Butchers, farm shops and kennels want to turn poultry carcasses, bones included, into mince on their own premises. They need a floor-standing electric meat grinder that takes whole chicken frames. It also minces boneless meat and fish, but not frozen blocks or beef bones.

One person rolls it out, sets a tub under the outlet, tips a batch on top and pushes the pieces in. It runs for an hour or two at a time in wet, salty rooms and is washed after every day's work. Bones sometimes jam it, and this must not break it. It must not restart by itself after a power cut.

The maker is a general food-machinery works that cuts, forms, machines, welds, polishes, coats and assembles. Foundries, forges, moulders, gear cutters, platers, heat treaters and trade stockists are within reach.

| Need | Target or limit |
|---|---|
| Yearly volume | 1,000 |
| Output, chicken frames | at least 350 kg/h |
| Mince strands | no thicker than 7 mm |
| Cutting plate | trade size 52, 130 mm diameter |
| Feed opening | at least 110 x 110 mm |
| Supply | 220 V single phase, earthed 20 A socket to AS/NZS 3112 |
| Overall height | at most 950 mm |
| Floor space | at most 700 x 400 mm |
| Mass | at most 100 kg |
| Tub under the outlet | 300 mm high |
| Batch set on top | 8 kg |
| Cleaning | cutting and feeding parts come out by hand, without tools |
| Factory cost | aim under US$450 |

## Design

## What a chicken frame asks for

The 20 A socket sets the power. A 3 kW motor at 1,420 rpm draws about 18 A (3,000 W / 220 V / 0.76 for efficiency and power factor), so I take that size. It gives 20.2 Nm, too little for bone, so the speed must come down and the torque up.

Three load cases follow:

- **Work:** 94 Nm at the auger.
- **Jam:** 230 Nm, about 2.5 times that.
- **Thrust:** 0.5 MPa of meat pressure on a 116 mm circle, or 5.3 kN.

## Where the motor goes

| Layout | Result at the brief's limits |
|---|---|
| Gearmotor in line with the head | 438 mm of head plus 366 mm of bare motor is 804 mm; the limit is 700 |
| Motor beside the head, belts across | 150 + 186 + 99 mm is 435 mm wide; the limit is 400 |
| Motor under the head, belts upright | fits, and lifts the outlet above a tub |

The motor goes underneath. The chute's lip is then 332 mm above the floor, the auger's axis 612 mm and the tray's rim 853 mm.

## From 1,420 rpm to the knife

Belts suit bone better than gears because they slip in a jam. Pulleys of 300 and 71 mm give 292/63 = 4.63 to 1 on their effective diameters: 306 rpm and 94 Nm. Three cogged A-section belts share the 640 N of working pull (20.2 Nm / 31.5 mm).

The large pulley has spokes. A solid disc as wide as its rim would add about 18 kg and break the mass limit.

The motor stands on two slotted rails, each clamped between nuts on M10 studs. It moves 22 mm down and 14 mm up, which tensions the belts and slackens them for fitting.

Both belt strands together pull the spindle with about 1.4 kN, 41 mm outboard of the rear bearing. With the bearings 60 mm apart, the rear one carries 1.4 x 101/60 = 2.4 kN. It also takes the thrust, so it is a double-row angular contact bearing. The front one is a plain sealed ball bearing.

## Feeding and cutting

The 130 mm plate sets the barrel. The auger is 116 mm across on a 48 mm root, and its lead falls from 60 mm at the back to 38 mm at the plate, which builds pressure. The last turn sweeps about 350 cm³ before the flight's own volume comes off. At 306 rpm, 350 kg/h needs only some 5% of that.

Eight ribs in the bore stop the meat from turning with the auger. They are bored to 118 mm toward the plate, which leaves a 1 mm gap.

A four-armed knife turns against the fixed plate, which has 108 holes of 6 mm. A pin in the mouth holds the plate still, so the knife's drag can't unscrew the ring.

## Stripping it for the wash

The auger slips over a 20 mm square on the spindle. In a jam, this square sees 230,000 / (0.208 x 19.8³) = 142 MPa in shear, or 247 MPa equivalent. Annealed 420 stainless yields at about 345.

One ring nut with three horns holds plate, knife and auger. Six turns by hand free them all. Spindle, seal, bearings and belts stay in place. Anything that passes the lip seal drips from a 6 mm hole ahead of the bearings.

## A frame that carries the belt pull

The belts pull 152 mm outboard of the head's rear feet, and the feet are 188 mm apart. The rear head rail therefore takes 1.4 x 340/188 = 2.5 kN. It is a 50 mm angle, and its side runs on inside the long rails.

A stainless tube frame would rust less, but the cost aim rules it out. I use painted mild steel angle with 3 mm walls. The same aim makes the head grey iron instead of cast stainless.

## Tray, chute and covers

The tray's rim rests on the frame all round, so the batch's weight goes into the rails. Its outlet is open to pass whole frames. The chute falls at 27°. A flat guard closes the belt end, and a curved shield keeps drips off most of the motor.

## Materials and processes

| Pieces | Material | Process | What it asks of the shape |
|---|---|---|---|
| Legs, rails | S235 | sawn, some drilled, slotted or coped; all but the motor rails welded; painted | stock angle |
| Forks | S235 | laser cut, folded, welded | holes clear of the bends |
| Body, ring nut, large pulley | cast iron | sand cast, machined, painted outside | draft, 3 mm of stock |
| Small pulley | cast iron | turned, blackened | set screw in a groove's floor |
| Auger | ductile iron | sand cast, turned, socket broached | flanks that leave the sand |
| Spindle, knife stud | 420 stainless | turned, milled, hardened (the spindle only at its seal), ground | grinding stock |
| Knife, plate | 420 stainless | cut, hardened, ground | flat faces |
| Tray, chute | 304 stainless | laser cut, folded; tray welded | one bend radius per piece |
| Guard, shield | DC01 | laser cut, painted; shield rolled | plain outlines |

At 1,000 a year, sand patterns pay for themselves, but press tools for the sheet pieces would not.

Motor, belts, bearings, seal, wheels, cords, keys and fasteners are bought. So is the 20 A no-volt switch, which drops out in a power cut and has an overload trip.

## Putting it together

1. Weld and paint the frame, then rivet in the wheels.
2. Set the motor rails, then the motor with its pulley, then the shield.
3. Press the bearings onto the spindle and fit it into the body.
4. Hang the head short of its place, slip on the large pulley, and bolt the head down.
5. Insert auger, knife and plate, and screw on the ring.
6. Fit the belts, switch and wiring, then chute, guard and tray.

## Check against the brief

| Target | Verdict |
|---|---|
| 1,000 a year | not shown: the processes suit it, but the works' hours per grinder have to be added up |
| 350 kg/h | to be tested |
| Strands to 7 mm | met: 6 mm holes |
| Size 52 plate | met: 130 mm |
| Opening 110 x 110 mm | met: 125 mm at its narrowest |
| 220 V, 20 A socket | to be tested: about 18 A expected |
| Height 950 mm | met: 856 mm over the tray's screws |
| Floor 700 x 400 mm | met: 631 x 355 mm with the chute |
| Mass 100 kg | met: 88 kg, with the motor's mass estimated |
| 300 mm tub | met: 332 mm under the lip |
| 8 kg batch | weight to be tested: tray laid out for 100 N; room too small for frames: about 5.7 litres in the tray and 2 in the throat, where solid meat would take nearly 8 and frames take more, so the walls or the lid must rise |
| Stripping by hand | met: six turns of the ring free plate, knife and auger |
| Jams | to be tested: 247 of 345 MPa in the square, an estimated 205 of 240 in the motor studs |
| An hour or two's run | to be tested: the motor's heating at full load |
| Wet, salty rooms, daily wash | open: motor and switch must be ordered to a protection class that stands the wash |
| Rolled out by one person | to be tested: 88 kg on wheels that don't steer; two may have to swivel |
| US$450 | not costed; served by the iron head, painted angle frame and bought drive parts |

Weak spots that remain:

- **Ribs under the throat:** they stay as cast, with a 3 mm gap.
- **Wear:** the ring takes up 3 mm, but only 1 mm of it may come off the knife.
- **Rust:** the head is bare iron inside, and must be dried and oiled after washing. In salty air one forgotten day rusts it, so body and auger need tinning, which the model doesn't have yet.
- **Tray floor:** it falls only 7° on the long side, so pieces there need a push.
- **Motor studs:** I estimate 205 MPa in a jam against a yield of 240. This needs a test.

## Hands at the auger and belts, and a grinder that can roll

- **Guarding:** a hand can reach the auger 183 mm below the rim, and the belts through the open frame. Safe guarding is missed, and this would not meet European guarding rules. The tray needs a lid with a pusher through it and an interlock that stops the auger before a hand gets there, and the belts need a fixed cover on their open sides. In 8 kg batches, 350 kg/h opens the lid at least 44 times an hour, so the motor's starts and the output have to be tested with it.
- **Lid, to be worked out:** at 1.6 m/s a hand covers the 183 mm in 0.11 s. Either a brake stops the auger within that time, or a lock holds the lid shut until the auger stands. The pusher must stay too short to touch the auger.
- **Belt cover, to be worked out:** plates on the frame's sides alone would leave the belts open from the motor's side and from below. The cover has to close round the head's boss and round the motor's shaft, which moves 36 mm in all to tension the belts. It also has to clear the motor rails and the deck, and come off to let the large pulley in from the front.
- **Wheels:** they roll only front to back and have no brakes. A sloping floor needs chocks. Chocks get forgotten, so two of the wheels need foot brakes. Until then, standing safely on a slope is missed. Either a brake lever has to be laid out for the 9.5 mm between wheel and fork, or braked castors have to be chosen and the frame set to their height. Their hold has to be tried on a wet floor.

None of these three changes is in the model that follows yet, and each of them holds up its release. The brief's limits leave them and the roomier tray 12 kg, 94 mm of height and 45 mm of width in all.

design.py (build123d, millimetres) builds the pieces and their assembly, and ends with product, the parts list, where each made piece names the folder of its shop programs. Its other words: bodies: what moves as one, the first standing still; joins: how the copies of a body hold; joints: a tree, each at 0 in the pose drawn; after: joints that move first; stops: copies that meet at the end of a range; couples: gears, screws, belts and cables; rolls: how it runs on the floor; cables: drawn only; order: each copy with the way it comes from, and how far; show: about six seconds of the product at work; comes_out: pulls right out; slack: loose by nature, but captive; along: threaded on before the wire is fixed; in_place: wound, tied or threaded where it sits; carries: the load of its use; yearly: how many are made in a year; spec: the ratings, loads, sizes and flows of such a product; aside: pushed off its place meanwhile. Part 1 of 2:

FILE: design.py
"""Belt-driven meat and poultry-bone grinder, size 52: 220 V, 3 kW."""
from functools import cache
from math import acos, atan2, cos, degrees, hypot, radians, sin, tan

from build123d import *


# Frame
LENGTH, WIDTH, HEIGHT = 475, 350, 790
ANGLE, TOP_ANGLE, MOTOR_ANGLE, HEAD_ANGLE, WALL = 40, 25, 35, 50, 3
BASE_Z = 62
DECK_Z, TOP_Z = BASE_Z + 385, BASE_Z + HEIGHT
LONG_SPAN, END_SPAN = LENGTH - 2 * ANGLE, WIDTH - 2 * ANGLE
FRONT, RIGHT, BACK, LEFT = 0, 90, 180, 270
SCREW, SCREW_CLEAR = 4, 4.8
SLOT_8, SLOT_10 = 9, 11
HEAD_SLOT_Y, HEAD_SLOT_RUN = 80, 44
MOTOR_RAIL_L, MOTOR_SLOT_IN, STUD_X, STUD_L = 464, 20, 218, 80
JACK_D, JACK_NUT_H = 10, 8.4
MOTOR_SLOT_X, MOTOR_SLOT_RUN, SPARE_SLOT_X, SPARE_SLOT_RUN = 70, 56, 170, 50

# Wheels
WHEEL_D, WHEEL_W, WHEEL_HUB_W, AXLE = 50, 26, 29, 6
WHEEL_X, WHEEL_Y = 213, 144
FORK_W, FORK_L, FORK_T, FORK_NOSE, FORK_SHOULDER = 35, 54, 2.5, 9, 10
FORK_DROP = BASE_Z - WHEEL_D / 2

# Body: x runs from the mouth toward the pulley, y and z from the auger's axis
HEAD = Vector(-269, -10, 612)
STOCK, DRAFT, BLEND = 3, 1.5, 4
THREAD_D, THREAD_PITCH = 175, 3
SPIGOT_D, SPIGOT_X, THREAD_X, RELIEF_X, COLLAR_X = 168, 9, 27, 32, 38
BARREL_D, BARREL_END_D, BARREL_X, BOSS_D = 152, 146, 319, 88
BOSS_X, BOSS_CORE_D = 425, 34  # the boss ends inside the pulley's rim
BORE_D, BORE_END_D, BORE_X, MOUTH_X = 129, 126, 304, 28  # the flutes' floor falls toward the mouth, and drains there
RIBS, RIB_BORE_D, RIB_X = 8, 118, 140
THROAT_X, THROAT_L, THROAT_W, THROAT_TOP, THROAT_WALL = 215, 158, 141, 165, 8
THROAT_FLARE, THROAT_SIDE_FLARE = 9, 4
FEET_X, FOOT_W, FOOT_L, FOOT_H, WEB_T, WEB_W = (106, 294), 40, 170, 22, 12, 110
SOLE, BOLT_Y, NUT_SEAT_Y = DECK_Z - HEAD.Z, 73, 62

# Spindle: it stays in the boss with the pulley, and drives the auger by a square. Seal and bearings: bore, outside, width
SEAL, FRONT_BEARING, REAR_BEARING = (30, 47, 7), (30, 55, 13), (30, 62, 23.8)  # the rear bearing takes the thrust, the front one floats
WEB_BORE_D, SEAL_X, WEEP_X, WEEP_D = 40, BORE_X + 6, 330, 6  # what passes the seal drips out before the bearings
FRONT_BEARING_X, REAR_BEARING_X = 339, BOSS_X - 31
CLIP_X, BORE_GROOVE, SHAFT_GROOVE = REAR_BEARING_X + REAR_BEARING[2] + 0.1, (65, 2.15), (28.6, 1.6)  # DIN 472 and DIN 471 grooves: diameter, width
PRESS, SLIP, SQUARE_PLAY = 0.01, 0.03, 0.2
JOURNAL_D, LAND_D, LEAD_IN_D, SPINDLE_COLLAR_D, TAIL_D = REAR_BEARING[0] + PRESS, SEAL[0] - 0.1, SEAL[0] - 3, 36, 25  # journals k5; the seal's land h11 and its lead-in to DIN 3760
AUGER_X, DRIVE_SQUARE, DRIVE_L = BORE_X - 5, 20, 28  # the auger ends clear of the cored wall

# Cutting set
PLATE_D, PLATE_T, PLATE_X, PLATE_PLAY, PLATE_BORE = 130, 11.5, -3, 0.2, 16  # trade size 52 plate
PLATE_HOLE, PLATE_CIRCLES = 6, ((27, 18), (36, 24), (45, 30), (54, 36))  # radius and count
PIN_D, PIN_L, PIN_X, PIN_TIP, NOTCH_W = 6, 20, 6, 61.5, 6.5
KNIFE_D, KNIFE_T, KNIFE_HUB_D, KNIFE_ARM, KNIFE_EDGE_Y, KNIFE_BEVEL = 118, 11.5, 42, 18, 4, 60
KNIFE_X, KNIFE_BEVEL_X = PLATE_X + PLATE_T, KNIFE_HUB_D / 2 + 3
NOSE_X = KNIFE_X + KNIFE_T
SQUARE, SQUARE_L, STUD_D, PILOT_D, PILOT_L = 19, 10.5, 24, PLATE_BORE - 0.1, 14
REGISTER_D, REGISTER_L, SHANK_D, SHANK_PITCH, SHANK_L, SHANK_RELIEF = 32, 6, 24, 2, 40, 4.15
AUGER_D, ROOT_D = RIB_BORE_D - 2, 48
FLIGHT_X, FLIGHT_TURNS, LEAD_OUT, LEAD_IN, FLIGHT_TIP, FLIGHT_FOOT = 36, 5, 38, 60, 5, 35
RING_D, RING_FRONT, RING_BACK, RING_EYE_D, RING_RELIEF_X = 194, -13, 26, 120, 4
HORN_X, HORN_REACH, HORN_ROOT_D, HORN_TIP_D, RING_TURN = 10, 138, 24, 16, 4

# Drive
LARGE_D, PULLEY_X, PULLEY_W = 300, 152, 51
SMALL_D = 71  # cogged belts bend round it
GROOVES, GROOVE_PITCH, GROOVE_W, GROOVE_DEPTH, BELT_H = 3, 16, 13, 12, 8  # A-section V-belts
LARGE_GROOVE, SMALL_GROOVE = 38, 34
GROOVE_X = [PULLEY_W / 2 + (k - (GROOVES - 1) / 2) * GROOVE_PITCH for k in range(GROOVES)]
RIM_BORE_D, HUB_D, SPOKES, SPOKE_W, SPOKE_T, SPOKE_X = 262, 54, 6, 22, 12, 20
HUB_FROM, HUB_TO = -25, 45  # from the rim's outer side toward the boss
HUB_X, TAIL_X = (PULLEY_X + PULLEY_W - HEAD.X - x for x in (HUB_TO, HUB_FROM))
SMALL_ROOT_D, SET_SCREW, SET_SCREW_L = SMALL_D - 2 * GROOVE_DEPTH, 6, 8
LARGE_SET_X, SMALL_SET_X = HUB_FROM + 11, GROOVE_X[1]  # the small pulley's screw lies under the middle belt
KEY_W, KEY_H, KEY_L, MOTOR_KEY_L, KEY_DEPTH, KEY_HUB_DEPTH = 8, 7, 56, 50, 4, 3.3  # DIN 6885 keys
MOTOR = Vector(PULLEY_X - 1, 0, 222)  # the shaft's shoulder
SHAFT_D, SHAFT_L, SHAFT_H, MOTOR_A, MOTOR_B, MOTOR_C, MOTOR_FOOT_T = 28, 60, 100, 160, 140, 63, 12  # IEC frame 100L
MOTOR_RAIL_Z, MOTOR_BOX_TOP = MOTOR.Z - SHAFT_H, 136

# Sheet pieces
TRAY_T, TRAY_GAP, TRAY_SKIRT, TRAY_RIM, TRAY_WALL, TRAY_FALL, TRAY_LIP = 1, 2, 21, 50, 47, 22, 12
OUTLET_L, OUTLET_W, TRAY_SCREW_X, TRAY_SCREW_IN = 140, 126, 165, 14  # the outlet is open, and takes whole poultry frames
CHUTE_W, CHUTE_L, CHUTE_SIDE, CHUTE_SLOPE, CHUTE_NOSE, CHUTE_FLANGE, CHUTE_DROP = 200, 168, 24, 27, 18, 36, 38
CHUTE_T, CHUTE_SCREW_Y, CHUTE_SCREW_DROP = 2, 70, 20
GUARD_T, GUARD_MARGIN, GUARD_SCREW_IN, GUARD_SCREW_PITCH, GUARD_RAIL_SCREW = 0.8, 3, 15, 228, 28
GUARD_ROWS = [(k - 1.5) * GUARD_SCREW_PITCH for k in range(4)]
SHIELD_X, SHIELD_L, SHIELD_T, SHIELD_FLAT, SHIELD_R, SHIELD_WRAP, SHIELD_SKIRT = -26, 248, 0.6, 30, 106, 99, 112
SHIELD_SCREW_X = 50

# Electrics
SWITCH, SWITCH_BOX = Vector(-74, -140, DECK_Z), (90, 56, 50)
SWITCH_SCREW_X, SWITCH_SCREW_IN = 30, 22
FACE_X, FACE_H, FACE_SCREW_Y, BUTTON_X, BUTTON_TRAVEL = 10, 7, 17.5, 14, 2.5
MOTOR_BOX_L, GLAND_L = 150, 15
MOTOR_GLAND = Vector(SHIELD_X - MOTOR.X - MOTOR_BOX_L / 2 - GLAND_L, -24, 113)
PLUG, CORD_D, PLUG_FACE_X = Vector(107, -140, 153), 9.5, -12
BLADE_W, BLADE_T, BLADE_L, BLADE_R, EARTH_BLADE_L, EARTH_BLADE_R = 9.1, 1.6, 17, 7.9, 20, 10.3  # AS/NZS 3112, 20 A
EARTH = Vector(SWITCH.X + 55, WALL - WIDTH / 2, DECK_Z - 22)

UP, DOWN = (Align.CENTER, Align.CENTER, Align.MIN), (Align.CENTER, Align.CENTER, Align.MAX)


def turned(points):
    """Revolves an outline of (x, diameter) about the x axis."""
    with BuildPart() as body:
        with BuildSketch():
            with BuildLine():
                Polyline([(x, d / 2) for x, d in points], close=True)
            make_face()
        revolve(axis=Axis.X)
    return body.part


def ring(bore, outside, width):
    with BuildPart() as part:
        Cylinder(outside / 2, width, align=UP)
        Hole(bore / 2)
    return part.part


def angle(length, size=ANGLE, side_holes=(), flange_holes=()):
    """Angle steel along x: flange along y, side along z, with holes for M4 screws."""
    with BuildPart() as bar:
        with BuildSketch(Plane.YZ):
            Rectangle(size, WALL, align=Align.MIN)
            Rectangle(WALL, size, align=Align.MIN)
        extrude(amount=length / 2, both=True)
        for plane, holes in ((Plane.XZ, side_holes), (Plane.XY, flange_holes)):
            for hole in holes:
                with Locations(plane * Pos(hole)):
                    Hole(SCREW_CLEAR / 2)
    return bar.part


LEG_HOLES = [(x, GUARD_SCREW_IN) for x in GUARD_ROWS]
GUARD_RAIL_HOLES = [(0, GUARD_RAIL_SCREW)]
CHUTE_RAIL_HOLES = [(s * CHUTE_SCREW_Y, CHUTE_SCREW_DROP) for s in (-1, 1)]
TOP_RAIL_HOLES = [(s * TRAY_SCREW_X, TRAY_SCREW_IN) for s in (-1, 1)]
SWITCH_RAIL_HOLES = [(-SWITCH.X + s * SWITCH_SCREW_X, SWITCH_SCREW_IN) for s in (-1, 1)]


def make_leg():
    return angle(HEIGHT)


def make_guard_leg():
    return angle(HEIGHT, side_holes=LEG_HOLES)


def make_end_rail():
    return angle(END_SPAN)


def make_guard_rail():
    return angle(END_SPAN, side_holes=GUARD_RAIL_HOLES)


def make_chute_rail():
    return angle(END_SPAN, side_holes=CHUTE_RAIL_HOLES)


def make_top_rail():
    return angle(LONG_SPAN, TOP_ANGLE, flange_holes=TOP_RAIL_HOLES)


def make_cross_tie():
    return angle(END_SPAN, TOP_ANGLE)


def make_long_rail():
    """Coped at both ends, so that the flange runs on into the legs."""
    with BuildPart() as rail:
        add(angle(LENGTH - 2 * WALL))
        with GridLocations(LONG_SPAN + ANGLE, 0, 2, 1):
            Box(ANGLE, WALL, ANGLE, align=(Align.CENTER, Align.MIN, Align.MIN), mode=Mode.SUBTRACT)
    return rail.part


def make_switch_rail():
    with BuildPart() as rail:
        add(make_long_rail())
        with Locations(SWITCH_RAIL_HOLES):
            Hole(SCREW_CLEAR / 2)
    return rail.part


def make_head_rail():
    """Coped at both ends: its side runs on inside the long rails, and takes the belts' pull to their sides."""
    with BuildPart() as rail:
        add(angle(WIDTH - 2 * WALL, HEAD_ANGLE))
        with GridLocations(END_SPAN + ANGLE, 0, 2, 1):
            Box(ANGLE, HEAD_ANGLE, WALL, align=(Align.CENTER, Align.MIN, Align.MIN), mode=Mode.SUBTRACT)
        with BuildSketch(Plane.XZ):
            Polygon((END_SPAN / 2, HEAD_ANGLE), (WIDTH / 2 - WALL, ANGLE), (WIDTH / 2 - WALL, HEAD_ANGLE), align=None)
            mirror(about=Plane.YZ)
        extrude(amount=WALL, both=True, mode=Mode.SUBTRACT)
        with BuildSketch(), Locations((0, HEAD_ANGLE / 2)), GridLocations(2 * HEAD_SLOT_Y, 0, 2, 1):
            SlotCenterToCenter(HEAD_SLOT_RUN, SLOT_8)
        extrude(amount=WALL, mode=Mode.SUBTRACT)
    return rail.part


def make_motor_rail():
    with BuildPart() as rail:
        add(angle(MOTOR_RAIL_L, MOTOR_ANGLE))
        with BuildSketch(), Locations((0, MOTOR_SLOT_IN)):
            for x, run in ((MOTOR_SLOT_X, MOTOR_SLOT_RUN), (SPARE_SLOT_X, SPARE_SLOT_RUN)):
                with GridLocations(2 * x, 0, 2, 1):
                    SlotCenterToCenter(run, SLOT_10)
            with GridLocations(2 * STUD_X, 0, 2, 1):
                Circle(SLOT_10 / 2)
        extrude(amount=WALL, mode=Mode.SUBTRACT)
    return rail.part


def fork_cheek():
    """The outline of a fork's cheek, about the axle."""
    with BuildSketch() as cheek:
        with BuildLine():
            knee = (FORK_L / 2, FORK_DROP - FORK_SHOULDER)
            touch = Vector(FORK_NOSE, 0).rotate(Axis.Z, degrees(atan2(knee[1], knee[0]) - acos(FORK_NOSE / hypot(*knee))))
            Polyline((0, FORK_DROP), (FORK_L / 2, FORK_DROP), knee, touch)
            RadiusArc(touch, (0, -FORK_NOSE), FORK_NOSE)
            mirror(about=Plane.YZ)
        make_face()
        Circle(AXLE / 2 + 0.1, mode=Mode.SUBTRACT)
    return cheek.sketch


def make_fork():
    with BuildPart() as fork:
        with BuildSketch(Plane.XZ):
            with BuildLine():
                x, z = (FORK_W - FORK_T) / 2, FORK_DROP - FORK_T / 2
                FilletPolyline((-x, -FORK_NOSE), (-x, z), (x, z), (x, -FORK_NOSE), radius=1.5 * FORK_T)
            trace(line_width=FORK_T)
        extrude(amount=FORK_L / 2, both=True)
        extrude(Plane.YZ * fork_cheek(), FORK_W, both=True, mode=Mode.INTERSECT)
    return fork.part


def throat_plan(inset, z):
    """The throat's outline at height z: it flares toward the top, and its ends draw from the parting."""
    flare, side_flare = (f * (z / THROAT_TOP) ** 3 - inset for f in (THROAT_FLARE, THROAT_SIDE_FLARE))
    front, back = (s * (THROAT_W / 2 + side_flare) - HEAD.Y for s in (-1, 1))
    end = lambda side, y: (THROAT_X + side * (THROAT_L / 2 + flare - abs(y) * tan(radians(3))), y)
    with BuildSketch(Plane.XY.offset(z)) as plan:
        Polygon(end(1, front), end(1, 0), end(1, back), end(-1, back), end(-1, 0), end(-1, front), align=None)
        fillet([v for v in plan.vertices() if abs(v.Y) > 1], 4 if inset else 7)
    return plan.sketch.face()


def throat(inset, top):
    """Offset to the back, where the flight goes down, and rounded into the barrel there."""
    turn_y = 42
    with BuildPart() as chute:
        loft([throat_plan(inset, top * k / 3) for k in range(4)])
        with BuildSketch():
            add(throat_plan(inset, 0))
            split(bisect_by=Plane.ZX.offset(turn_y))
        revolve(axis=Axis((0, turn_y, 0), (-1, 0, 0)), revolution_arc=90)
    return chute.part


@cache
def body_casting():
    """The outside as cast, with stock on mouth, boss and soles. The mould parts upright through the axis."""
    mouth = THREAD_D + 2 * STOCK
    with BuildPart() as body:
        with BuildSketch(Plane.XY.rotated((180, 0, 0))) as profile:
            Polygon((-STOCK - 2, 0), (-STOCK + 1, mouth / 2), (RELIEF_X - 2, mouth / 2), (RELIEF_X, THREAD_D / 2), (COLLAR_X, THREAD_D / 2), (COLLAR_X + 1, BARREL_D / 2), (BARREL_X - 1, BARREL_END_D / 2), (BARREL_X + 1, BOSS_D / 2), (BOSS_X + STOCK - 1, BOSS_D / 2), (BOSS_X + STOCK + 1, 0), align=None)
            fillet(profile.vertices().sort_by(Axis.X)[4], 2)
        revolve(axis=Axis.X)
        add(throat(0, THROAT_TOP + 2))
        fillet(body.edges(Select.NEW), BLEND)
        with BuildSketch(Plane.YZ):
            Polygon((0, THROAT_TOP + 1), *[(s * 100, THROAT_TOP + z) for s, z in ((1, -1), (1, 9), (-1, 9), (-1, -1))], align=None)
        extrude(amount=BARREL_X, mode=Mode.SUBTRACT)
        for x in FEET_X:
            with BuildSketch(Plane.XZ), Locations((x, SOLE - STOCK - 1.5)):
                RectangleRounded(FOOT_W + 4, FOOT_H + 2 * STOCK + 2.5, 4, align=(Align.CENTER, Align.MIN))
            extrude(amount=FOOT_L / 2, both=True, taper=DRAFT)
            with BuildSketch(Plane.XZ), Locations((x, SOLE + FOOT_H / 2)):
                Rectangle(WEB_T + 3, -SOLE - 30, align=(Align.CENTER, Align.MIN))
            extrude(amount=WEB_W / 2, both=True, taper=DRAFT)
            fillet(body.edges(Select.NEW), BLEND)
        for x, radius in ((COLLAR_X + 1, 2 * BLEND), (BARREL_X - 1, BLEND), (BARREL_X + 1, BLEND)):  # collar, barrel's end, boss
            fillet(body.edges().filter_by(Plane.YZ).filter_by_position(Axis.X, x - 0.01, x + 0.01), radius)
    return body.part


@cache
def body_core():
    """The room that the core leaves, and its prints at mouth, boss and throat."""
    mouth, boss = PLATE_D - 2 * STOCK, FRONT_BEARING[1] - 2 * STOCK
    with BuildSketch() as rib:
        with BuildLine():
            flank = RadiusArc((0, 7), (8, 22), -30)
            Line(flank @ 0, (0, 0))
            Line(flank @ 1, (8, 0))
            mirror(about=Plane.XZ)
        make_face()
    with BuildPart() as core:
        add(turned([(-50, 0), (-50, mouth), (KNIFE_X + 3, mouth), (MOUTH_X - 5, BORE_D), (BORE_X - 1, BORE_END_D), (BORE_X, BORE_END_D - 60), (BORE_X, BOSS_CORE_D), (WEEP_X - 5, BOSS_CORE_D), (WEEP_X + 5, boss), (BOSS_X + 40, boss), (BOSS_X + 40, 0)]))
        for start, end, crest in ((MOUTH_X - 2, RIB_X, RIB_BORE_D - 4), (RIB_X, BORE_X, RIB_BORE_D + 4)):  # bored where the pressure builds
            with BuildSketch(Plane.YZ.offset(start)), PolarLocations(crest / 2, RIBS, 180 / RIBS):
                add(rib.sketch)
            extrude(amount=end - start, mode=Mode.SUBTRACT)
        add(throat(THROAT_WALL, THROAT_TOP + 2))
        extrude(throat_plan(THROAT_WALL, THROAT_TOP + 2), 35, dir=(0, 0, 1))
    return core.part


# The turned faces of the body, as (x, diameter)
MOUTH_OUTSIDE = [(0, SPIGOT_D - 2), (1, SPIGOT_D), (SPIGOT_X - 1, SPIGOT_D), (SPIGOT_X + 2.5, THREAD_D), (THREAD_X, THREAD_D), (THREAD_X, THREAD_D - 5), (RELIEF_X, THREAD_D - 5)]
MOUTH_INSIDE = [(0, PLATE_D + 2), (0.9, PLATE_D + PLATE_PLAY), (MOUTH_X - 5, PLATE_D + PLATE_PLAY), (MOUTH_X + 1, RIB_BORE_D), (RIB_X + 2, RIB_BORE_D)]
SEAL_END, FRONT_BEARING_END = SEAL_X + SEAL[2] + 0.5, FRONT_BEARING_X + FRONT_BEARING[2]
BOSS_INSIDE = [  # all open toward the pulley; the seal's seat is H8, the bearings' are H7
    (BORE_X - 3, WEB_BORE_D), (SEAL_X, WEB_BORE_D), (SEAL_X, SEAL[1]), (SEAL_END, SEAL[1]), (SEAL_END + 3, SEAL[1] + 2),
    (SEAL_END + 3, FRONT_BEARING[1]), (FRONT_BEARING_END + 3, FRONT_BEARING[1]), (FRONT_BEARING_END + 5, FRONT_BEARING[1] + 1),
    (REAR_BEARING_X, FRONT_BEARING[1] + 1), (REAR_BEARING_X, REAR_BEARING[1]), (BOSS_X - 1, REAR_BEARING[1]), (BOSS_X, REAR_BEARING[1] + 1)]


def make_body():
    with BuildPart() as body:
        add(body_casting())
        add(body_core(), mode=Mode.SUBTRACT)
        add(turned([(-10, 0), (0, 0), *MOUTH_OUTSIDE, (RELIEF_X, 200), (-10, 200)]), mode=Mode.SUBTRACT)
        add(turned([(0, 0), *MOUTH_INSIDE, (RIB_X + 2, WEB_BORE_D), *BOSS_INSIDE[1:], (BOSS_X, 100), (BOSS_X + 10, 100), (BOSS_X + 10, 0)]), mode=Mode.SUBTRACT)
        with Locations(Plane.YZ.offset(CLIP_X)):
            Cylinder(BORE_GROOVE[0] / 2, BORE_GROOVE[1], align=UP, mode=Mode.SUBTRACT)
        with Locations((WEEP_X, 0, 0)):
            Cylinder(WEEP_D / 2, BOSS_D, align=DOWN, mode=Mode.SUBTRACT)
        split(bisect_by=Plane.XY.offset(SOLE))
        for x in FEET_X:
            with Locations((x, 0, SOLE + FOOT_H)), GridLocations(0, 2 * NUT_SEAT_Y + 30, 1, 2):
                Box(FOOT_W + 10, 30, 6, align=(Align.CENTER, Align.CENTER, Align.MIN), mode=Mode.SUBTRACT)
            with Locations((x, 0, SOLE + FOOT_H)), GridLocations(0, 2 * BOLT_Y, 1, 2):
                Hole(SLOT_8 / 2, FOOT_H)
        with Locations((PIN_X, 0, -THREAD_D / 4)):
            Cylinder(PIN_D / 2, THREAD_D / 2, mode=Mode.SUBTRACT)
    return body.part


def flight_x(turns):
    """How far along the flight lies after so many turns from the outlet: the lead grows evenly."""
    return FLIGHT_X + LEAD_OUT * turns + (LEAD_IN - LEAD_OUT) * turns**2 / (2 * FLIGHT_TURNS)


AUGER_ROOT = [(NOSE_X - STOCK - 1, 0), (NOSE_X - STOCK, ROOT_D), (AUGER_X + STOCK, ROOT_D), (AUGER_X + STOCK + 1, 0)]

@cache
def auger_casting():
    """A left-hand flight on its root, with stock on the rim and both ends."""
    tip, root, steps = AUGER_D / 2 + STOCK, ROOT_D / 2, 12
    with BuildSketch() as rib:
        with BuildLine():
            flank = Spline((FLIGHT_TIP / 2, tip), (FLIGHT_FOOT / 4 + 1, root + 5), (FLIGHT_FOOT / 2, root - 1), tangents=((0.2, -1), (1, -0.3)))
            Line(flank @ 0, (0, tip))
            Line(flank @ 1, (0, root - 1))
            mirror(about=Plane.YZ)
        make_face()
    with BuildPart() as auger:
        add(turned(AUGER_ROOT))
        loft([Pos(flight_x(k / steps), 0, 0) * Rot(-360 * k / steps, 0, 0) * rib.face() for k in range(FLIGHT_TURNS * steps + 1)])
    return auger.part


STUD_THREAD_L, STUD_HOLE_L, STUD_HOLE_D = SHANK_L + 4, SHANK_L + 12, SHANK_D - SHANK_PITCH
SOCKET_L, SOCKET_HOLE_L, SOCKET_HOLE_D = DRIVE_L + 2, DRIVE_L + 10, DRIVE_SQUARE + 0.5

def make_auger():
    """The knife stud is screwed into its nose; its back end slips over the spindle's square."""
    with BuildPart() as auger:
        add(auger_casting())
        add(turned([(NOSE_X, 0), (NOSE_X, AUGER_D), (AUGER_X, AUGER_D), (AUGER_X, 0)]), mode=Mode.INTERSECT)
        with Locations(-Plane.YZ.offset(NOSE_X)):
            CounterBoreHole(SHANK_D / 2, REGISTER_D / 2, REGISTER_L, STUD_THREAD_L)
            Hole(STUD_HOLE_D / 2, STUD_HOLE_L)
        with Locations(Plane.YZ.offset(AUGER_X)):
            Hole(SOCKET_HOLE_D / 2, SOCKET_HOLE_L)
            Box(DRIVE_SQUARE, DRIVE_SQUARE, SOCKET_L, align=DOWN, mode=Mode.SUBTRACT)
    return auger.part


def square_scrap(across, start, length):
    """What is cut off a round along x to leave a square."""
    with BuildPart() as scrap:
        with BuildSketch(Plane.YZ.offset(start)):
            Circle(across)
            Rectangle(across, across, mode=Mode.SUBTRACT)
        extrude(amount=length)
    return scrap.part


# About the auger's nose; the register centres the stud, and the right-hand thread tightens under the knife's drag
STUD_FRONT = [(-SQUARE_L - PILOT_L, PILOT_D - 2), (-SQUARE_L - PILOT_L + 1, PILOT_D), (-SQUARE_L, PILOT_D), (-SQUARE_L, STUD_D), (0, STUD_D)]
STUD_NECK_D, STUD_NECK_X = SHANK_D - 3, REGISTER_L + SHANK_RELIEF
STUD_BACK = [(0, REGISTER_D - SLIP), (REGISTER_L - 0.6, REGISTER_D - SLIP), (REGISTER_L, REGISTER_D - 1.2), (REGISTER_L, STUD_NECK_D), (STUD_NECK_X, STUD_NECK_D), (STUD_NECK_X, SHANK_D), (SHANK_L - 1.5, SHANK_D), (SHANK_L, STUD_NECK_D)]


def make_knife_stud():
    with BuildPart() as stud:
        add(turned([(STUD_FRONT[0][0], 0), *STUD_FRONT, *STUD_BACK, (SHANK_L, 0)]))
        add(square_scrap(SQUARE - SQUARE_PLAY, -SQUARE_L, SQUARE_L), mode=Mode.SUBTRACT)
    return stud.part


# The auger's thrust bears on the shoulder behind the square, and passes through the collar to the rear bearing
DRIVE_X, LAND_X, LAND_END = AUGER_X - DRIVE_L, AUGER_X + 4, FRONT_BEARING_X - 3
SPINDLE_FRONT = [(DRIVE_X, DRIVE_SQUARE - 3), (DRIVE_X + 6, LEAD_IN_D), (AUGER_X, LEAD_IN_D), (LAND_X, LAND_D), (LAND_END, LAND_D), (LAND_END, JOURNAL_D), (FRONT_BEARING_END, JOURNAL_D), (FRONT_BEARING_END, SPINDLE_COLLAR_D)]
SPINDLE_BACK = [(REAR_BEARING_X, SPINDLE_COLLAR_D), (REAR_BEARING_X, JOURNAL_D), (HUB_X - 1, JOURNAL_D), (HUB_X, JOURNAL_D - 1), (HUB_X, TAIL_D - SLIP), (TAIL_X - 1, TAIL_D - SLIP), (TAIL_X, TAIL_D - 2)]


def make_spindle():
    with BuildPart() as spindle:
        add(turned([(DRIVE_X, 0), *SPINDLE_FRONT, *SPINDLE_BACK, (TAIL_X, 0)]))
        add(square_scrap(DRIVE_SQUARE - SQUARE_PLAY, DRIVE_X, DRIVE_L), mode=Mode.SUBTRACT)
        with Locations(Plane.YZ.offset(CLIP_X)):
            add(ring(SHAFT_GROOVE[0], SPINDLE_COLLAR_D, SHAFT_GROOVE[1]), mode=Mode.SUBTRACT)
        with BuildSketch(Plane.XY.offset(TAIL_D / 2 - KEY_DEPTH)), Locations((TAIL_X, 0)):
            SlotOverall(2 * KEY_L, KEY_W)
        extrude(amount=KEY_H, mode=Mode.SUBTRACT)
    return spindle.part


def knife_outline():
    """Four arms, each with a straight leading edge off the centre, which slices, and a swept back."""
    r = KNIFE_D / 2
    with BuildSketch() as knife:
        with BuildSketch(mode=Mode.PRIVATE) as arm:
            with BuildLine():
                Polyline((0, KNIFE_EDGE_Y + KNIFE_ARM - 8), (0, -KNIFE_EDGE_Y), (r, -KNIFE_EDGE_Y), (r, KNIFE_ARM - 9))
                RadiusArc((r, KNIFE_ARM - 9), (0, KNIFE_EDGE_Y + KNIFE_ARM - 8), -2 * r)
            make_face()
            Circle(r, mode=Mode.INTERSECT)
        with PolarLocations(0, 4):
            add(arm.sketch)
        Circle(KNIFE_HUB_D / 2)
        fillet([v for v in knife.vertices() if hypot(v.X, v.Y) < r - 1], 2)
    return knife.sketch


def make_knife():
    with BuildPart() as knife:
        extrude(knife_outline(), KNIFE_T)
        Box(SQUARE, SQUARE, 2 * KNIFE_T, mode=Mode.SUBTRACT)
        for k in range(4):
            with BuildSketch(Plane.YZ.rotated((0, 0, 90 * k)).offset(KNIFE_BEVEL_X)), Locations((-KNIFE_EDGE_Y, 0)):
                Polygon((0, 0), (KNIFE_T / tan(radians(KNIFE_BEVEL)), KNIFE_T), (0, KNIFE_T), align=None)
            extrude(amount=KNIFE_D / 2, mode=Mode.SUBTRACT)
    return knife.part


def make_plate():
    with BuildPart() as plate:
        with BuildSketch():
            Circle(PLATE_D / 2)
            Circle(PLATE_BORE / 2, mode=Mode.SUBTRACT)
            SlotCenterPoint((PLATE_D / 2, 0), (PIN_TIP, 0), NOTCH_W, mode=Mode.SUBTRACT)
        extrude(amount=PLATE_T)
        for radius, count in PLATE_CIRCLES:
            with PolarLocations(radius, count, 180 / count):
                Hole(PLATE_HOLE / 2)
    return plate.part


@cache
def ring_casting():
    """Parted square to the axis, through the three horns."""
    back = RING_BACK + STOCK
    with BuildPart() as ring:
        with BuildSketch() as profile:
            Polygon((RING_FRONT, 0), (back, 0), (back, RING_D / 2 - 0.6), (HORN_X, RING_D / 2), (RING_FRONT, RING_D / 2 - 0.8), align=None)
            fillet(profile.vertices().group_by(Axis.X)[0].sort_by(Axis.Y)[-1], 4)
        revolve(axis=Axis.X)
        with BuildPart(mode=Mode.PRIVATE) as horn:
            with Locations((HORN_X, 0, -HORN_REACH)):
                Cone(HORN_TIP_D / 2, HORN_ROOT_D / 2, HORN_REACH - RING_D / 2 + 4, align=UP)
            fillet(horn.edges().sort_by(Axis.Z)[0], HORN_TIP_D / 2 - 0.5)
        for k in range(3):
            add(horn.part.rotate(Axis.X, 120 * k))
            fillet(ring.edges(Select.NEW), 2)
    return ring.part


RING_RELIEF_D, RING_CORE_D = THREAD_D + 0.6, THREAD_D - THREAD_PITCH - 2 * STOCK
RING_CORE = [(RING_FRONT - 25, 0), (RING_FRONT - 25, RING_EYE_D - 4), (RING_FRONT, RING_EYE_D), (PLATE_X + STOCK, RING_EYE_D + 0.5), (PLATE_X + STOCK, RING_CORE_D - 8), (PLATE_X + STOCK + 3, RING_CORE_D - 2), (RING_BACK + STOCK, RING_CORE_D), (RING_BACK + STOCK, 0)]


def make_ring_nut():
    with BuildPart() as ring:
        add(ring_casting())
        add(turned(RING_CORE), mode=Mode.SUBTRACT)
        add(turned([(PLATE_X, 0), (PLATE_X, RING_RELIEF_D), (RING_RELIEF_X, RING_RELIEF_D), (RING_RELIEF_X, THREAD_D), (RING_BACK - 0.5, THREAD_D), (RING_BACK, THREAD_D + 1), (RING_BACK, RING_D), (RING_BACK + 10, RING_D), (RING_BACK + 10, 0)]), mode=Mode.SUBTRACT)
    return ring.part


def groove_floor(included, depth=GROOVE_DEPTH):
    return GROOVE_W - 2 * depth * tan(radians(included / 2))


def grooved_rim(d, included):
    floor, root = groove_floor(included), d - 2 * GROOVE_DEPTH
    grooves = [p for x in GROOVE_X for p in ((x - GROOVE_W / 2, d), (x - floor / 2, root), (x + floor / 2, root), (x + GROOVE_W / 2, d))]
    return [(0, d), *grooves, (PULLEY_W, d)]


def hub_cuts(bore, set_x, hub_d):
    """Bore, keyway and the set screw's hole over the key."""
    with BuildPart() as cuts:
        with BuildSketch(Plane.YZ):
            Circle(bore / 2)
            Rectangle(KEY_W, bore / 2 + KEY_HUB_DEPTH, align=(Align.CENTER, Align.MIN))
        extrude(amount=100, both=True)
        with Locations((set_x, 0, 0)):
            Cylinder(SET_SCREW / 2, hub_d / 2 + 1, align=(Align.CENTER, Align.CENTER, Align.MIN))
    return cuts.part


@cache
def pulley_casting():
    """Parted through the spokes, with stock on rim and hub."""
    def drafted(start, end, d, way):
        return [(x, d + way * 2 * abs(x - SPOKE_X) * tan(radians(DRAFT))) for x in (start, SPOKE_X, end)]

    with BuildPart() as pulley:
        add(turned(drafted(-STOCK, PULLEY_W + STOCK, LARGE_D + 2 * STOCK + 1, -1) + drafted(-STOCK, PULLEY_W + STOCK, RIM_BORE_D, 1)[::-1]))
        add(turned([(HUB_FROM - STOCK, 0), *drafted(HUB_FROM - STOCK, HUB_TO + STOCK, HUB_D + 2 * STOCK + 1, -1), (HUB_TO + STOCK, 0)]))
        for k in range(SPOKES):
            with BuildSketch(Pos(SPOKE_X, 0, 0) * Rot(360 * (k + 0.5) / SPOKES, 0, 0) * Plane.XY):
                SlotOverall(SPOKE_W, SPOKE_T, rotation=90)
            extrude(amount=RIM_BORE_D / 2 + 3)
            fillet(pulley.edges(Select.NEW), 2.5)
    return pulley.part


HUB_TURNED_TO = -STOCK


def make_large_pulley():
    with BuildPart() as pulley:
        add(pulley_casting())
        step = RIM_BORE_D - 20
        add(turned([(HUB_FROM, 0), (HUB_FROM, HUB_D), (HUB_TURNED_TO, HUB_D), (HUB_TURNED_TO, step), (0, step), *grooved_rim(LARGE_D, LARGE_GROOVE), (PULLEY_W, step), (HUB_TO, step), (HUB_TO, 0)]), mode=Mode.INTERSECT)
        add(hub_cuts(TAIL_D, LARGE_SET_X, HUB_D), mode=Mode.SUBTRACT)
    return pulley.part


def make_small_pulley():
    with BuildPart() as pulley:
        add(turned([(0, 0), *grooved_rim(SMALL_D, SMALL_GROOVE), (PULLEY_W, 0)]))
        add(hub_cuts(SHAFT_D, SMALL_SET_X, SMALL_ROOT_D), mode=Mode.SUBTRACT)
    return pulley.part


def tray_runs(side):
    """The flats and bends of one tray panel, from the skirt inward: each with its edge on the sheet's middle, and where it starts and ends along x."""
    outlet = Rot(0, 0, -side) * Pos(HEAD.X + THROAT_X, 0)
    along, across, out_along, out_across = (LENGTH, WIDTH, OUTLET_L, OUTLET_W) if side in (FRONT, BACK) else (WIDTH, LENGTH, OUTLET_W, OUTLET_L)
    a, b, mouth = along / 2 + TRAY_GAP, across / 2 + TRAY_GAP, outlet.position
    rings = [(-a, a, -b), (TRAY_RIM - a, a - TRAY_RIM, TRAY_RIM - b), (mouth.X - out_along / 2, mouth.X + out_along / 2, mouth.Y - out_across / 2)]
    levels = (-TRAY_SKIRT, TRAY_T / 2, TRAY_T / 2, -TRAY_WALL, -TRAY_WALL - TRAY_FALL, -TRAY_WALL - TRAY_FALL - TRAY_LIP)
    with BuildLine() as section:
        FilletPolyline([(rings[k // 2][2], z) for k, z in enumerate(levels)], radius=1.5 * TRAY_T)
    path, runs = section.wire().order_edges(), []
    for k, edge in enumerate(path[::2]):
        near, far = rings[k // 2], rings[(k + 1) // 2]
        def ends(point):
            if near is far:
                return near[0] + 0.6 * TRAY_T, near[1] - 0.6 * TRAY_T
            rates = [(far[i] - near[i]) / (far[2] - near[2]) for i in (0, 1)]
            return tuple(near[i] + rates[i] * (point.X - near[2]) + (0.15, -0.15)[i] * hypot(1, rates[i]) for i in (0, 1))
        first, last = ends(edge @ 0), ends(edge @ 1)
        if runs:
            bend = max(first[0], runs[-1][2][0]), min(first[1], runs[-1][2][1])
            runs.append((path[2 * k - 1], bend, bend))
        runs.append((edge, first, last))
    return runs


def tray_panel(side):
    """Skirt, rim, wall, slope and the lip that dips into the throat; mitred for welding."""
    with BuildPart() as panel:
        for edge, first, last in tray_runs(side):
            if edge.geom_type == GeomType.LINE:
                face = Face(Wire.make_polygon([(x, p.X, p.Y) for xs, p in ((first, edge @ 0), (last[::-1], edge @ 1)) for x in xs]))
                extrude(face, TRAY_T / 2, both=True)
            else:
                with BuildSketch(Plane.YZ.offset(first[0])):
                    trace(edge, line_width=TRAY_T)
                extrude(amount=first[1] - first[0], dir=(1, 0, 0))
        if side in (FRONT, BACK):
            with Locations([(x, y - WIDTH / 2, TRAY_T) for x, y in TOP_RAIL_HOLES]):
                Hole(SCREW_CLEAR / 2, TRAY_T)
    return panel.part


def make_tray_front():
    return tray_panel(FRONT)


def make_tray_back():
    return tray_panel(BACK)


def make_tray_left():
    return tray_panel(LEFT)


def make_tray_right():
    return tray_panel(RIGHT)


CHUTE_HOLE_UP = CHUTE_DROP - CHUTE_SCREW_DROP
CHUTE_SIDE_FROM, CHUTE_FLANGE_W = 5, CHUTE_W - 6 * CHUTE_T


def make_chute():
    """About the corner of floor and flange, on the sheet's middle; the floor runs along -x."""
    flange = Plane((0, 0, 0), x_dir=(0, 1, 0), z_dir=(cos(radians(CHUTE_SLOPE)), 0, -sin(radians(CHUTE_SLOPE))))
    with BuildPart() as chute:
        with BuildSketch(Plane.YZ.offset(-CHUTE_L)):
            with BuildLine():
                FilletPolyline((-CHUTE_W / 2, CHUTE_SIDE), (-CHUTE_W / 2, 0), (CHUTE_W / 2, 0), (CHUTE_W / 2, CHUTE_SIDE), radius=1.5 * CHUTE_T)
            trace(line_width=CHUTE_T)
        extrude(amount=CHUTE_L - CHUTE_SIDE_FROM, dir=(1, 0, 0))
        with BuildSketch(Plane.XZ):
            Polygon((-CHUTE_L, 1.5 * CHUTE_T), (CHUTE_NOSE - CHUTE_L, CHUTE_SIDE), (-CHUTE_L, CHUTE_SIDE), align=None)
        extrude(amount=CHUTE_W, both=True, mode=Mode.SUBTRACT)
        with BuildSketch(Plane.XZ):
            with BuildLine():
                FilletPolyline((-CHUTE_SIDE_FROM, 0), (0, 0), (CHUTE_FLANGE * flange.y_dir.X, CHUTE_FLANGE * flange.y_dir.Z), radius=1.5 * CHUTE_T)
            trace(line_width=CHUTE_T)
        extrude(amount=CHUTE_FLANGE_W / 2, both=True)
        with Locations(flange), Locations([(x, CHUTE_HOLE_UP) for x, _ in CHUTE_RAIL_HOLES]):
            Hole(SCREW_CLEAR / 2)
    return chute.part


GUARD_HOLES = [(s * (WIDTH / 2 - GUARD_SCREW_IN), z) for s in (-1, 1) for z in GUARD_ROWS] + [(0, s * (HEIGHT / 2 - GUARD_RAIL_SCREW)) for s in (-1, 1)]


def guard_outline():
    with BuildSketch() as guard:
        RectangleRounded(WIDTH - 2 * GUARD_MARGIN, HEIGHT - 2 * GUARD_MARGIN, 2)
        with Locations(GUARD_HOLES):
            Circle(SCREW_CLEAR / 2, mode=Mode.SUBTRACT)
    return guard.sketch


def make_belt_guard():
    with BuildPart() as guard:
        extrude(guard_outline(), GUARD_T)
    return guard.part


def make_motor_shield():
    """About the middle of its flat crown, underside."""
    with BuildPart() as shield:
        with BuildSketch(Plane.YZ):
            with BuildLine():
                crown = Line((0, SHIELD_T / 2), (SHIELD_FLAT / 2, SHIELD_T / 2))
                flank = JernArc(crown @ 1, (1, 0), SHIELD_R + SHIELD_T / 2, -SHIELD_WRAP)
                PolarLine(flank @ 1, SHIELD_SKIRT, -SHIELD_WRAP)
            trace(line_width=SHIELD_T)
            mirror(about=Plane.YZ)
        extrude(amount=SHIELD_L / 2, both=True)
        with GridLocations(2 * SHIELD_SCREW_X, 0, 2, 1):
            Hole(SCREW_CLEAR / 2)
    return shield.part


# Bought parts
def hexagon(flats, height, bore=0, shank=0, length=0):
    with BuildPart() as part:
        with BuildSketch():
            RegularPolygon(flats / 2, 6, major_radius=False)
        extrude(amount=height)
        if bore:
            Hole(bore / 2)
        if shank:
            Cylinder(shank / 2, length, align=DOWN)
    return part.part


def lock_nut(d, flats, body, height):
    with BuildPart() as nut:
        add(hexagon(flats, body))
        Cylinder(0.46 * flats, height, align=UP)
        Hole(d / 2)
    return nut.part


def circlip(bore, outside, thickness):
    """As it lies in its groove; without its eyes"""
    with BuildPart() as clip:
        add(ring(bore, outside, thickness))
        Box(outside, 8, 2 * thickness, align=(Align.MIN, Align.CENTER, Align.CENTER), mode=Mode.SUBTRACT)
    return clip.part


def make_seal():
    """Its coat is 0.2 over the seat, as sold, and its lip faces the meat; without its spring"""
    bore, outside, width = SEAL
    return turned([(0, outside + 0.2), (width, outside + 0.2), (width, bore + 1), (1.5, bore - 0.4), (0.5, bore + 1), (0.5, bore + 4), (width - 2, bore + 5), (width - 2, outside - 4), (0, outside - 4)])


def pan_screw(d, length):
    with BuildPart() as screw:
        Cylinder(d, 0.78 * d, align=UP)
        fillet(screw.edges().sort_by(Axis.Z)[-1], d / 2)
        Cylinder(d / 2, length, align=DOWN)
    return screw.part


def rod(d, length, align=DOWN):
    with BuildPart() as part:
        Cylinder(d / 2, length, align=align)
    return part.part


def make_rivet():
    with BuildPart() as rivet:
        Cylinder(AXLE / 2, FORK_W, align=DOWN)
        for plane in (Plane.XY, -Plane.XY.offset(-FORK_W)):
            with Locations(plane):
                Cone(5, 3, 2.5, align=UP)
    return rivet.part


def make_wheel():
    with BuildPart() as wheel:
        Cylinder(WHEEL_D / 2, WHEEL_W)
        fillet(wheel.edges().filter_by(GeomType.CIRCLE), 7)
        Cylinder(8, WHEEL_HUB_W)
        Hole(AXLE / 2 + 0.15)
    return wheel.part


def make_key(length):
    """Form C: the round end at the origin lies in the end of the keyway."""
    with BuildPart() as key:
        with BuildSketch():
            SlotOverall(2 * length, KEY_W, align=(Align.MIN, Align.CENTER))
            split(bisect_by=Plane.YZ.offset(length), keep=Keep.BOTTOM)
        extrude(amount=KEY_H)
    return key.part


def make_belt():
    """About the large pulley's axis; without its cogs, and with one flank angle all round"""
    def loop(depth):
        large, small, drop = LARGE_D / 2 - depth, SMALL_D / 2 - depth, Vector(MOTOR.Y - HEAD.Y, MOTOR.Z - HEAD.Z)
        way, wrap = drop.normalized(), degrees(acos((large - small) / drop.length))
        left, right = way.rotate(Axis.Z, wrap), way.rotate(Axis.Z, -wrap)
        with BuildLine() as line:
            ThreePointArc(left * large, -way * large, right * large)
            Line(right * large, drop + right * small)
            ThreePointArc(drop + right * small, drop + way * small, drop + left * small)
            Line(drop + left * small, left * large)
        return line.wire()

    path = Plane.YZ * loop(0)
    start = path @ 0
    inward = Vector(1, 0, 0).cross(path % 0)
    with BuildPart() as belt:
        with BuildSketch(Plane(start, x_dir=(1, 0, 0), z_dir=Vector(1, 0, 0).cross(inward))):
            floor = groove_floor(LARGE_GROOVE, BELT_H)
            Polygon((-GROOVE_W / 2, 0), (GROOVE_W / 2, 0), (floor / 2, BELT_H), (-floor / 2, BELT_H), align=None)
        sweep(path=path)
    return belt.part

def make_motor():
    """About the shaft's shoulder: end shield, finned housing, fan cowl, feet and capacitor box."""
    with BuildPart() as motor:
        add(turned([(-SHAFT_L / 2, 0), (-SHAFT_L / 2, 41), (-20, 41), (-20, SHAFT_D + 3), (-1, SHAFT_D + 3), (-1, 72), (-8, 84), (-13, 168), (-19, 186), (-50, 190), (-50, 164), (-260, 164), (-260, 198), (-338, 198), (-358, 182), (-366, 156), (-366, 0)]))
        with BuildSketch(Plane.YZ.offset(-260)), PolarLocations(87, 24, 7.5):
            Rectangle(14, 3)
        extrude(amount=210)
        with BuildSketch(Plane.YZ.offset(-50)), PolarLocations(92, 4, 45):
            RectangleRounded(24, 22, 7)
        extrude(amount=30)
        with BuildSketch(Plane.YZ.offset(-366)):
            for radius, count in ((32, 10), (58, 18)):
                with PolarLocations(radius, count):
                    SlotOverall(20, 8)
        extrude(amount=15, mode=Mode.SUBTRACT)
        middle = -MOTOR_C - MOTOR_B / 2
        with Locations((middle, 0, -SHAFT_H)):
            with GridLocations(0, MOTOR_A - 12, 1, 2):
                Box(MOTOR_B + 36, 46, MOTOR_FOOT_T, align=UP)
            with GridLocations(0, 108, 1, 2):
                Box(MOTOR_B + 36, 10, 45, align=UP)
            with GridLocations(MOTOR_B, MOTOR_A, 2, 2):
                Cylinder(6, MOTOR_FOOT_T, align=UP, mode=Mode.SUBTRACT)
        with BuildSketch(Plane.XY.offset(70)), Locations((SHIELD_X - MOTOR.X, 0)):
            RectangleRounded(MOTOR_BOX_L, 90, 10)
        extrude(amount=MOTOR_BOX_TOP - 76)
        with Locations((SHIELD_X - MOTOR.X, 0, MOTOR_BOX_TOP)), GridLocations(2 * SHIELD_SCREW_X, 0, 2, 1):
            Cylinder(7, 8, align=DOWN)
            Hole(SCREW / 2, 12)
        with Locations(Plane.YZ.offset(MOTOR_GLAND.X) * Pos(MOTOR_GLAND.Y, MOTOR_GLAND.Z)):
            Cone(7, 10, GLAND_L, align=UP)
    return motor.part

def make_motor_shaft():
    with BuildPart() as shaft:
        add(turned([(-SHAFT_L / 2, 0), (-SHAFT_L / 2, 40), (-20, 40), (-20, SHAFT_D + 2.8), (0, SHAFT_D + 2.8), (0, SHAFT_D), (SHAFT_L, SHAFT_D), (SHAFT_L, 0)]))
        with BuildSketch(Plane.XY.offset(SHAFT_D / 2 - KEY_DEPTH)), Locations((SHAFT_L, 0)):
            SlotOverall(2 * MOTOR_KEY_L, KEY_W)
        extrude(amount=KEY_H, mode=Mode.SUBTRACT)
    return shaft.part


def make_switch_box():
    with BuildPart() as box:
        Box(*SWITCH_BOX, align=UP)
        fillet(box.edges().filter_by(Axis.Z), 5)
        with Locations([(s * SWITCH_SCREW_X, SWITCH_SCREW_IN - WIDTH / 2 - SWITCH.Y, 0) for s in (-1, 1)]):
            Cylinder(SCREW / 2, 10, align=UP, mode=Mode.SUBTRACT)
    return box.part


def make_switch_face():
    with BuildPart() as face:
        with BuildSketch():
            RectangleRounded(56, 42, 3)
        extrude(amount=FACE_H)
        with Locations((0, 0, FACE_H)), GridLocations(0, 2 * FACE_SCREW_Y, 1, 2):
            Box(10, 7, 3, align=UP)
            with Locations((0, 0, 3)):
                Hole(1.5, 7)
        with Locations((0, 0, 1)), GridLocations(2 * BUTTON_X, 0, 2, 1):
            Box(20.4, 24.4, FACE_H, align=UP, mode=Mode.SUBTRACT)
    return face.part


def make_button(height):
    with BuildPart() as button:
        Box(20, 24, height, align=UP)
        fillet(button.edges().group_by(Axis.Z)[-1], 2)
    return button.part


def make_button_boot():
    """The clear, soft hood that keeps water out of the buttons."""
    with BuildPart() as boot:
        Box(2 * BUTTON_X + 24, 27.5, 9, align=UP)
        fillet(boot.edges().group_by(Axis.Z)[-1] + boot.edges().filter_by(Axis.Z), 2.5)
        offset(amount=-0.6, openings=boot.faces().sort_by(Axis.Z)[0])
    return boot.part


def make_plug():
    """An angled plug; its three flat pins point along -x, its cord leaves upward."""
    with BuildPart() as plug:
        add(turned([(PLUG_FACE_X, 0), (PLUG_FACE_X, 38), (10, 38), (16, 32), (19, 22), (19, 0)]))
        with Locations((9, 0, 0)):
            Cone(10, 6, 50, align=UP)
            with Locations([(0, 0, z) for z in range(28, 50, 5)]):
                Cylinder(8, 2.5)
    return plug.part


def make_blade(length):
    with BuildPart() as blade:
        Box(length, BLADE_W, BLADE_T, align=(Align.MAX, Align.CENTER, Align.CENTER))
        chamfer(blade.edges().filter_by(Axis.Z).group_by(Axis.X)[0], 1)
    return blade.part


def make_earth_lug():
    with BuildPart() as lug:
        with BuildSketch():
            Circle(5)
            Rectangle(18, 5, align=(Align.MIN, Align.CENTER))
            Circle(2.65, mode=Mode.SUBTRACT)
        extrude(amount=1)
    return lug.part


def on_side(side, z, hanging=False):
    """The place of a rail on one side of the frame, its flange pointing inward."""
    return Rot(0, 0, side) * Pos(0, -(WIDTH if side in (FRONT, BACK) else LENGTH) / 2, z) * Rot(0, 180 * hanging, 0)


def at_corner(x, y):
    return Plane((x * LENGTH / 2, y * WIDTH / 2, BASE_Z + HEIGHT / 2), x_dir=(0, 0, x * y), z_dir=(0, -y, 0)).location


def on_axis(x):
    """A part whose z lies along the auger's axis."""
    return Pos(HEAD) * Pos(x, 0, 0) * Rot(0, 90, 0)


CORNERS = [(-1, -1), (1, -1), (-1, 1), (1, 1)]
WHEELS = [Vector(x * WHEEL_X, y * WHEEL_Y, WHEEL_D / 2) for x, y in CORNERS]
STUDS = [Vector(x * STUD_X, y * MOTOR_A / 2, MOTOR_RAIL_Z) for x, y in CORNERS]
MOTOR_BOLTS = [Vector(MOTOR.X - MOTOR_C - MOTOR_B / 2 + x * MOTOR_B / 2, y * MOTOR_A / 2, MOTOR_RAIL_Z) for x, y in CORNERS]
HEAD_BOLTS = [HEAD + (x, y * BOLT_Y, SOLE) for x in FEET_X for y in (-1, 1)]
SHIELD = Vector(SHIELD_X, MOTOR.Y, MOTOR.Z + MOTOR_BOX_TOP)
FACE = SWITCH + (FACE_X, 0, SWITCH_BOX[2])

if __name__ == "__main__":
    flip = Rot(180, 0, 0)
    head, large, small = Pos(HEAD), Pos(PULLEY_X + PULLEY_W, HEAD.Y, HEAD.Z) * Rot(0, 0, 180), Pos(PULLEY_X, MOTOR.Y, MOTOR.Z)
    guard = Plane((LENGTH / 2, 0, BASE_Z + HEIGHT / 2), x_dir=(0, 1, 0), z_dir=(1, 0, 0)).location
    earth, plug_face = Pos(EARTH) * Rot(-90, 0, 0), Pos(PLUG + (PLUG_FACE_X, 0, 0))
    leg, guard_leg, long_rail, guard_rail, top_rail, cross_tie = make_leg(), make_guard_leg(), make_long_rail(), make_guard_rail(), make_top_rail(), make_cross_tie()
    head_rail, motor_rail, fork, wheel, rivet, belt = make_head_rail(), make_motor_rail(), make_fork(), make_wheel(), make_rivet(), make_belt()
    screw, long_screw, jack_nut, washer_8, washer_10 = pan_screw(SCREW, 10), pan_screw(SCREW, 12), hexagon(16, JACK_NUT_H, bore=JACK_D), ring(8.4, 16, 1.6), ring(10.5, 20, 2)
    lock_4, lock_8, lock_10 = lock_nut(SCREW, 7, 3.2, 5), lock_nut(8, 13, 6.8, 9.2), lock_nut(10, 16, 8.4, 11.4)
    assembly = Compound(children=[
        *[at_corner(-1, y) * leg for y in (-1, 1)],  # Leg
        *[at_corner(1, y) * guard_leg for y in (-1, 1)],  # Guard leg
        *[on_side(*place) * long_rail for place in ((FRONT, BASE_Z), (BACK, BASE_Z), (BACK, DECK_Z, True))],  # Long rail
        on_side(FRONT, DECK_Z, True) * make_switch_rail(),  # Switch rail-1
        on_side(LEFT, BASE_Z) * make_end_rail(),  # End rail-1
        on_side(LEFT, DECK_Z, True) * make_chute_rail(),  # Chute rail-1
        *[on_side(RIGHT, *place) * guard_rail for place in ((BASE_Z,), (TOP_Z, True))],  # Guard rail
        *[on_side(side, TOP_Z, True) * top_rail for side in (FRONT, BACK)],  # Top rail
        *[on_side(side, z, True) * cross_tie for side, z in ((LEFT, TOP_Z), (RIGHT, DECK_Z))],  # Cross tie
        *[Pos(HEAD.X + x + HEAD_ANGLE / 2, 0, DECK_Z) * Rot(0, 0, -90) * flip * head_rail for x in FEET_X],  # Head rail
        *[Pos(p) * fork for p in WHEELS],  # Fork
        *[Pos(p) * Rot(0, 90, 0) * wheel for p in WHEELS],  # Wheel
        *[Pos(p + (FORK_W / 2, 0, 0)) * Rot(0, 90, 0) * rivet for p in WHEELS],  # Axle
        *[Pos(p.X, p.Y, BASE_Z + WALL + STUD_L) * rod(JACK_D, STUD_L) for p in STUDS],  # Jacking stud
        *[Pos(p + (0, 0, z)) * jack_nut for z in (-WALL - JACK_NUT_H, 0) for p in STUDS],  # Jacking nut
        *[Rot(0, 0, side) * Pos(0, MOTOR_SLOT_IN - MOTOR_A / 2, MOTOR_RAIL_Z) * flip * motor_rail for side in (FRONT, BACK)],  # Motor rail
        Pos(MOTOR) * make_motor(),  # Motor-1
        Pos(MOTOR) * make_motor_shaft(),  # Motor shaft-1
        *[Pos(p + (0, 0, -WALL - 2)) * flip * hexagon(16, 6.4, shank=10, length=35) for p in MOTOR_BOLTS],  # Motor bolt
        *[Pos(p + (0, 0, z)) * washer_10 for z in (MOTOR_FOOT_T, -WALL - 2) for p in MOTOR_BOLTS],  # Motor washer
        *[Pos(p + (0, 0, MOTOR_FOOT_T + 2)) * lock_10 for p in MOTOR_BOLTS],  # Motor nut
        Pos(SHIELD) * make_motor_shield(),  # Motor shield-1
        *[Pos(SHIELD + (s * SHIELD_SCREW_X, 0, SHIELD_T)) * ring(4.3, 8, 0.5) for s in (-1, 1)],  # Shield washer
        *[Pos(SHIELD + (s * SHIELD_SCREW_X, 0, SHIELD_T + 0.5)) * screw for s in (-1, 1)],  # Shield screw
        head * make_body(),  # Body-1
        *[Pos(p + (0, 0, -WALL - 1.6)) * flip * hexagon(13, 5.3, shank=8, length=45) for p in HEAD_BOLTS],  # Head bolt
        *[Pos(p + (0, 0, z)) * washer_8 for z in (-WALL - 1.6, FOOT_H) for p in HEAD_BOLTS],  # Head washer
        *[Pos(p + (0, 0, FOOT_H + 1.6)) * lock_8 for p in HEAD_BOLTS],  # Head nut
        head * Pos(SEAL_X, 0, 0) * make_seal(),  # Seal-1
        on_axis(FRONT_BEARING_X) * ring(38.3, *FRONT_BEARING[1:]),  # Front bearing-1
        on_axis(FRONT_BEARING_X) * ring(FRONT_BEARING[0], 38.2, FRONT_BEARING[2]),  # Front bearing inner ring-1
        on_axis(REAR_BEARING_X) * ring(40.1, *REAR_BEARING[1:]),  # Rear bearing-1
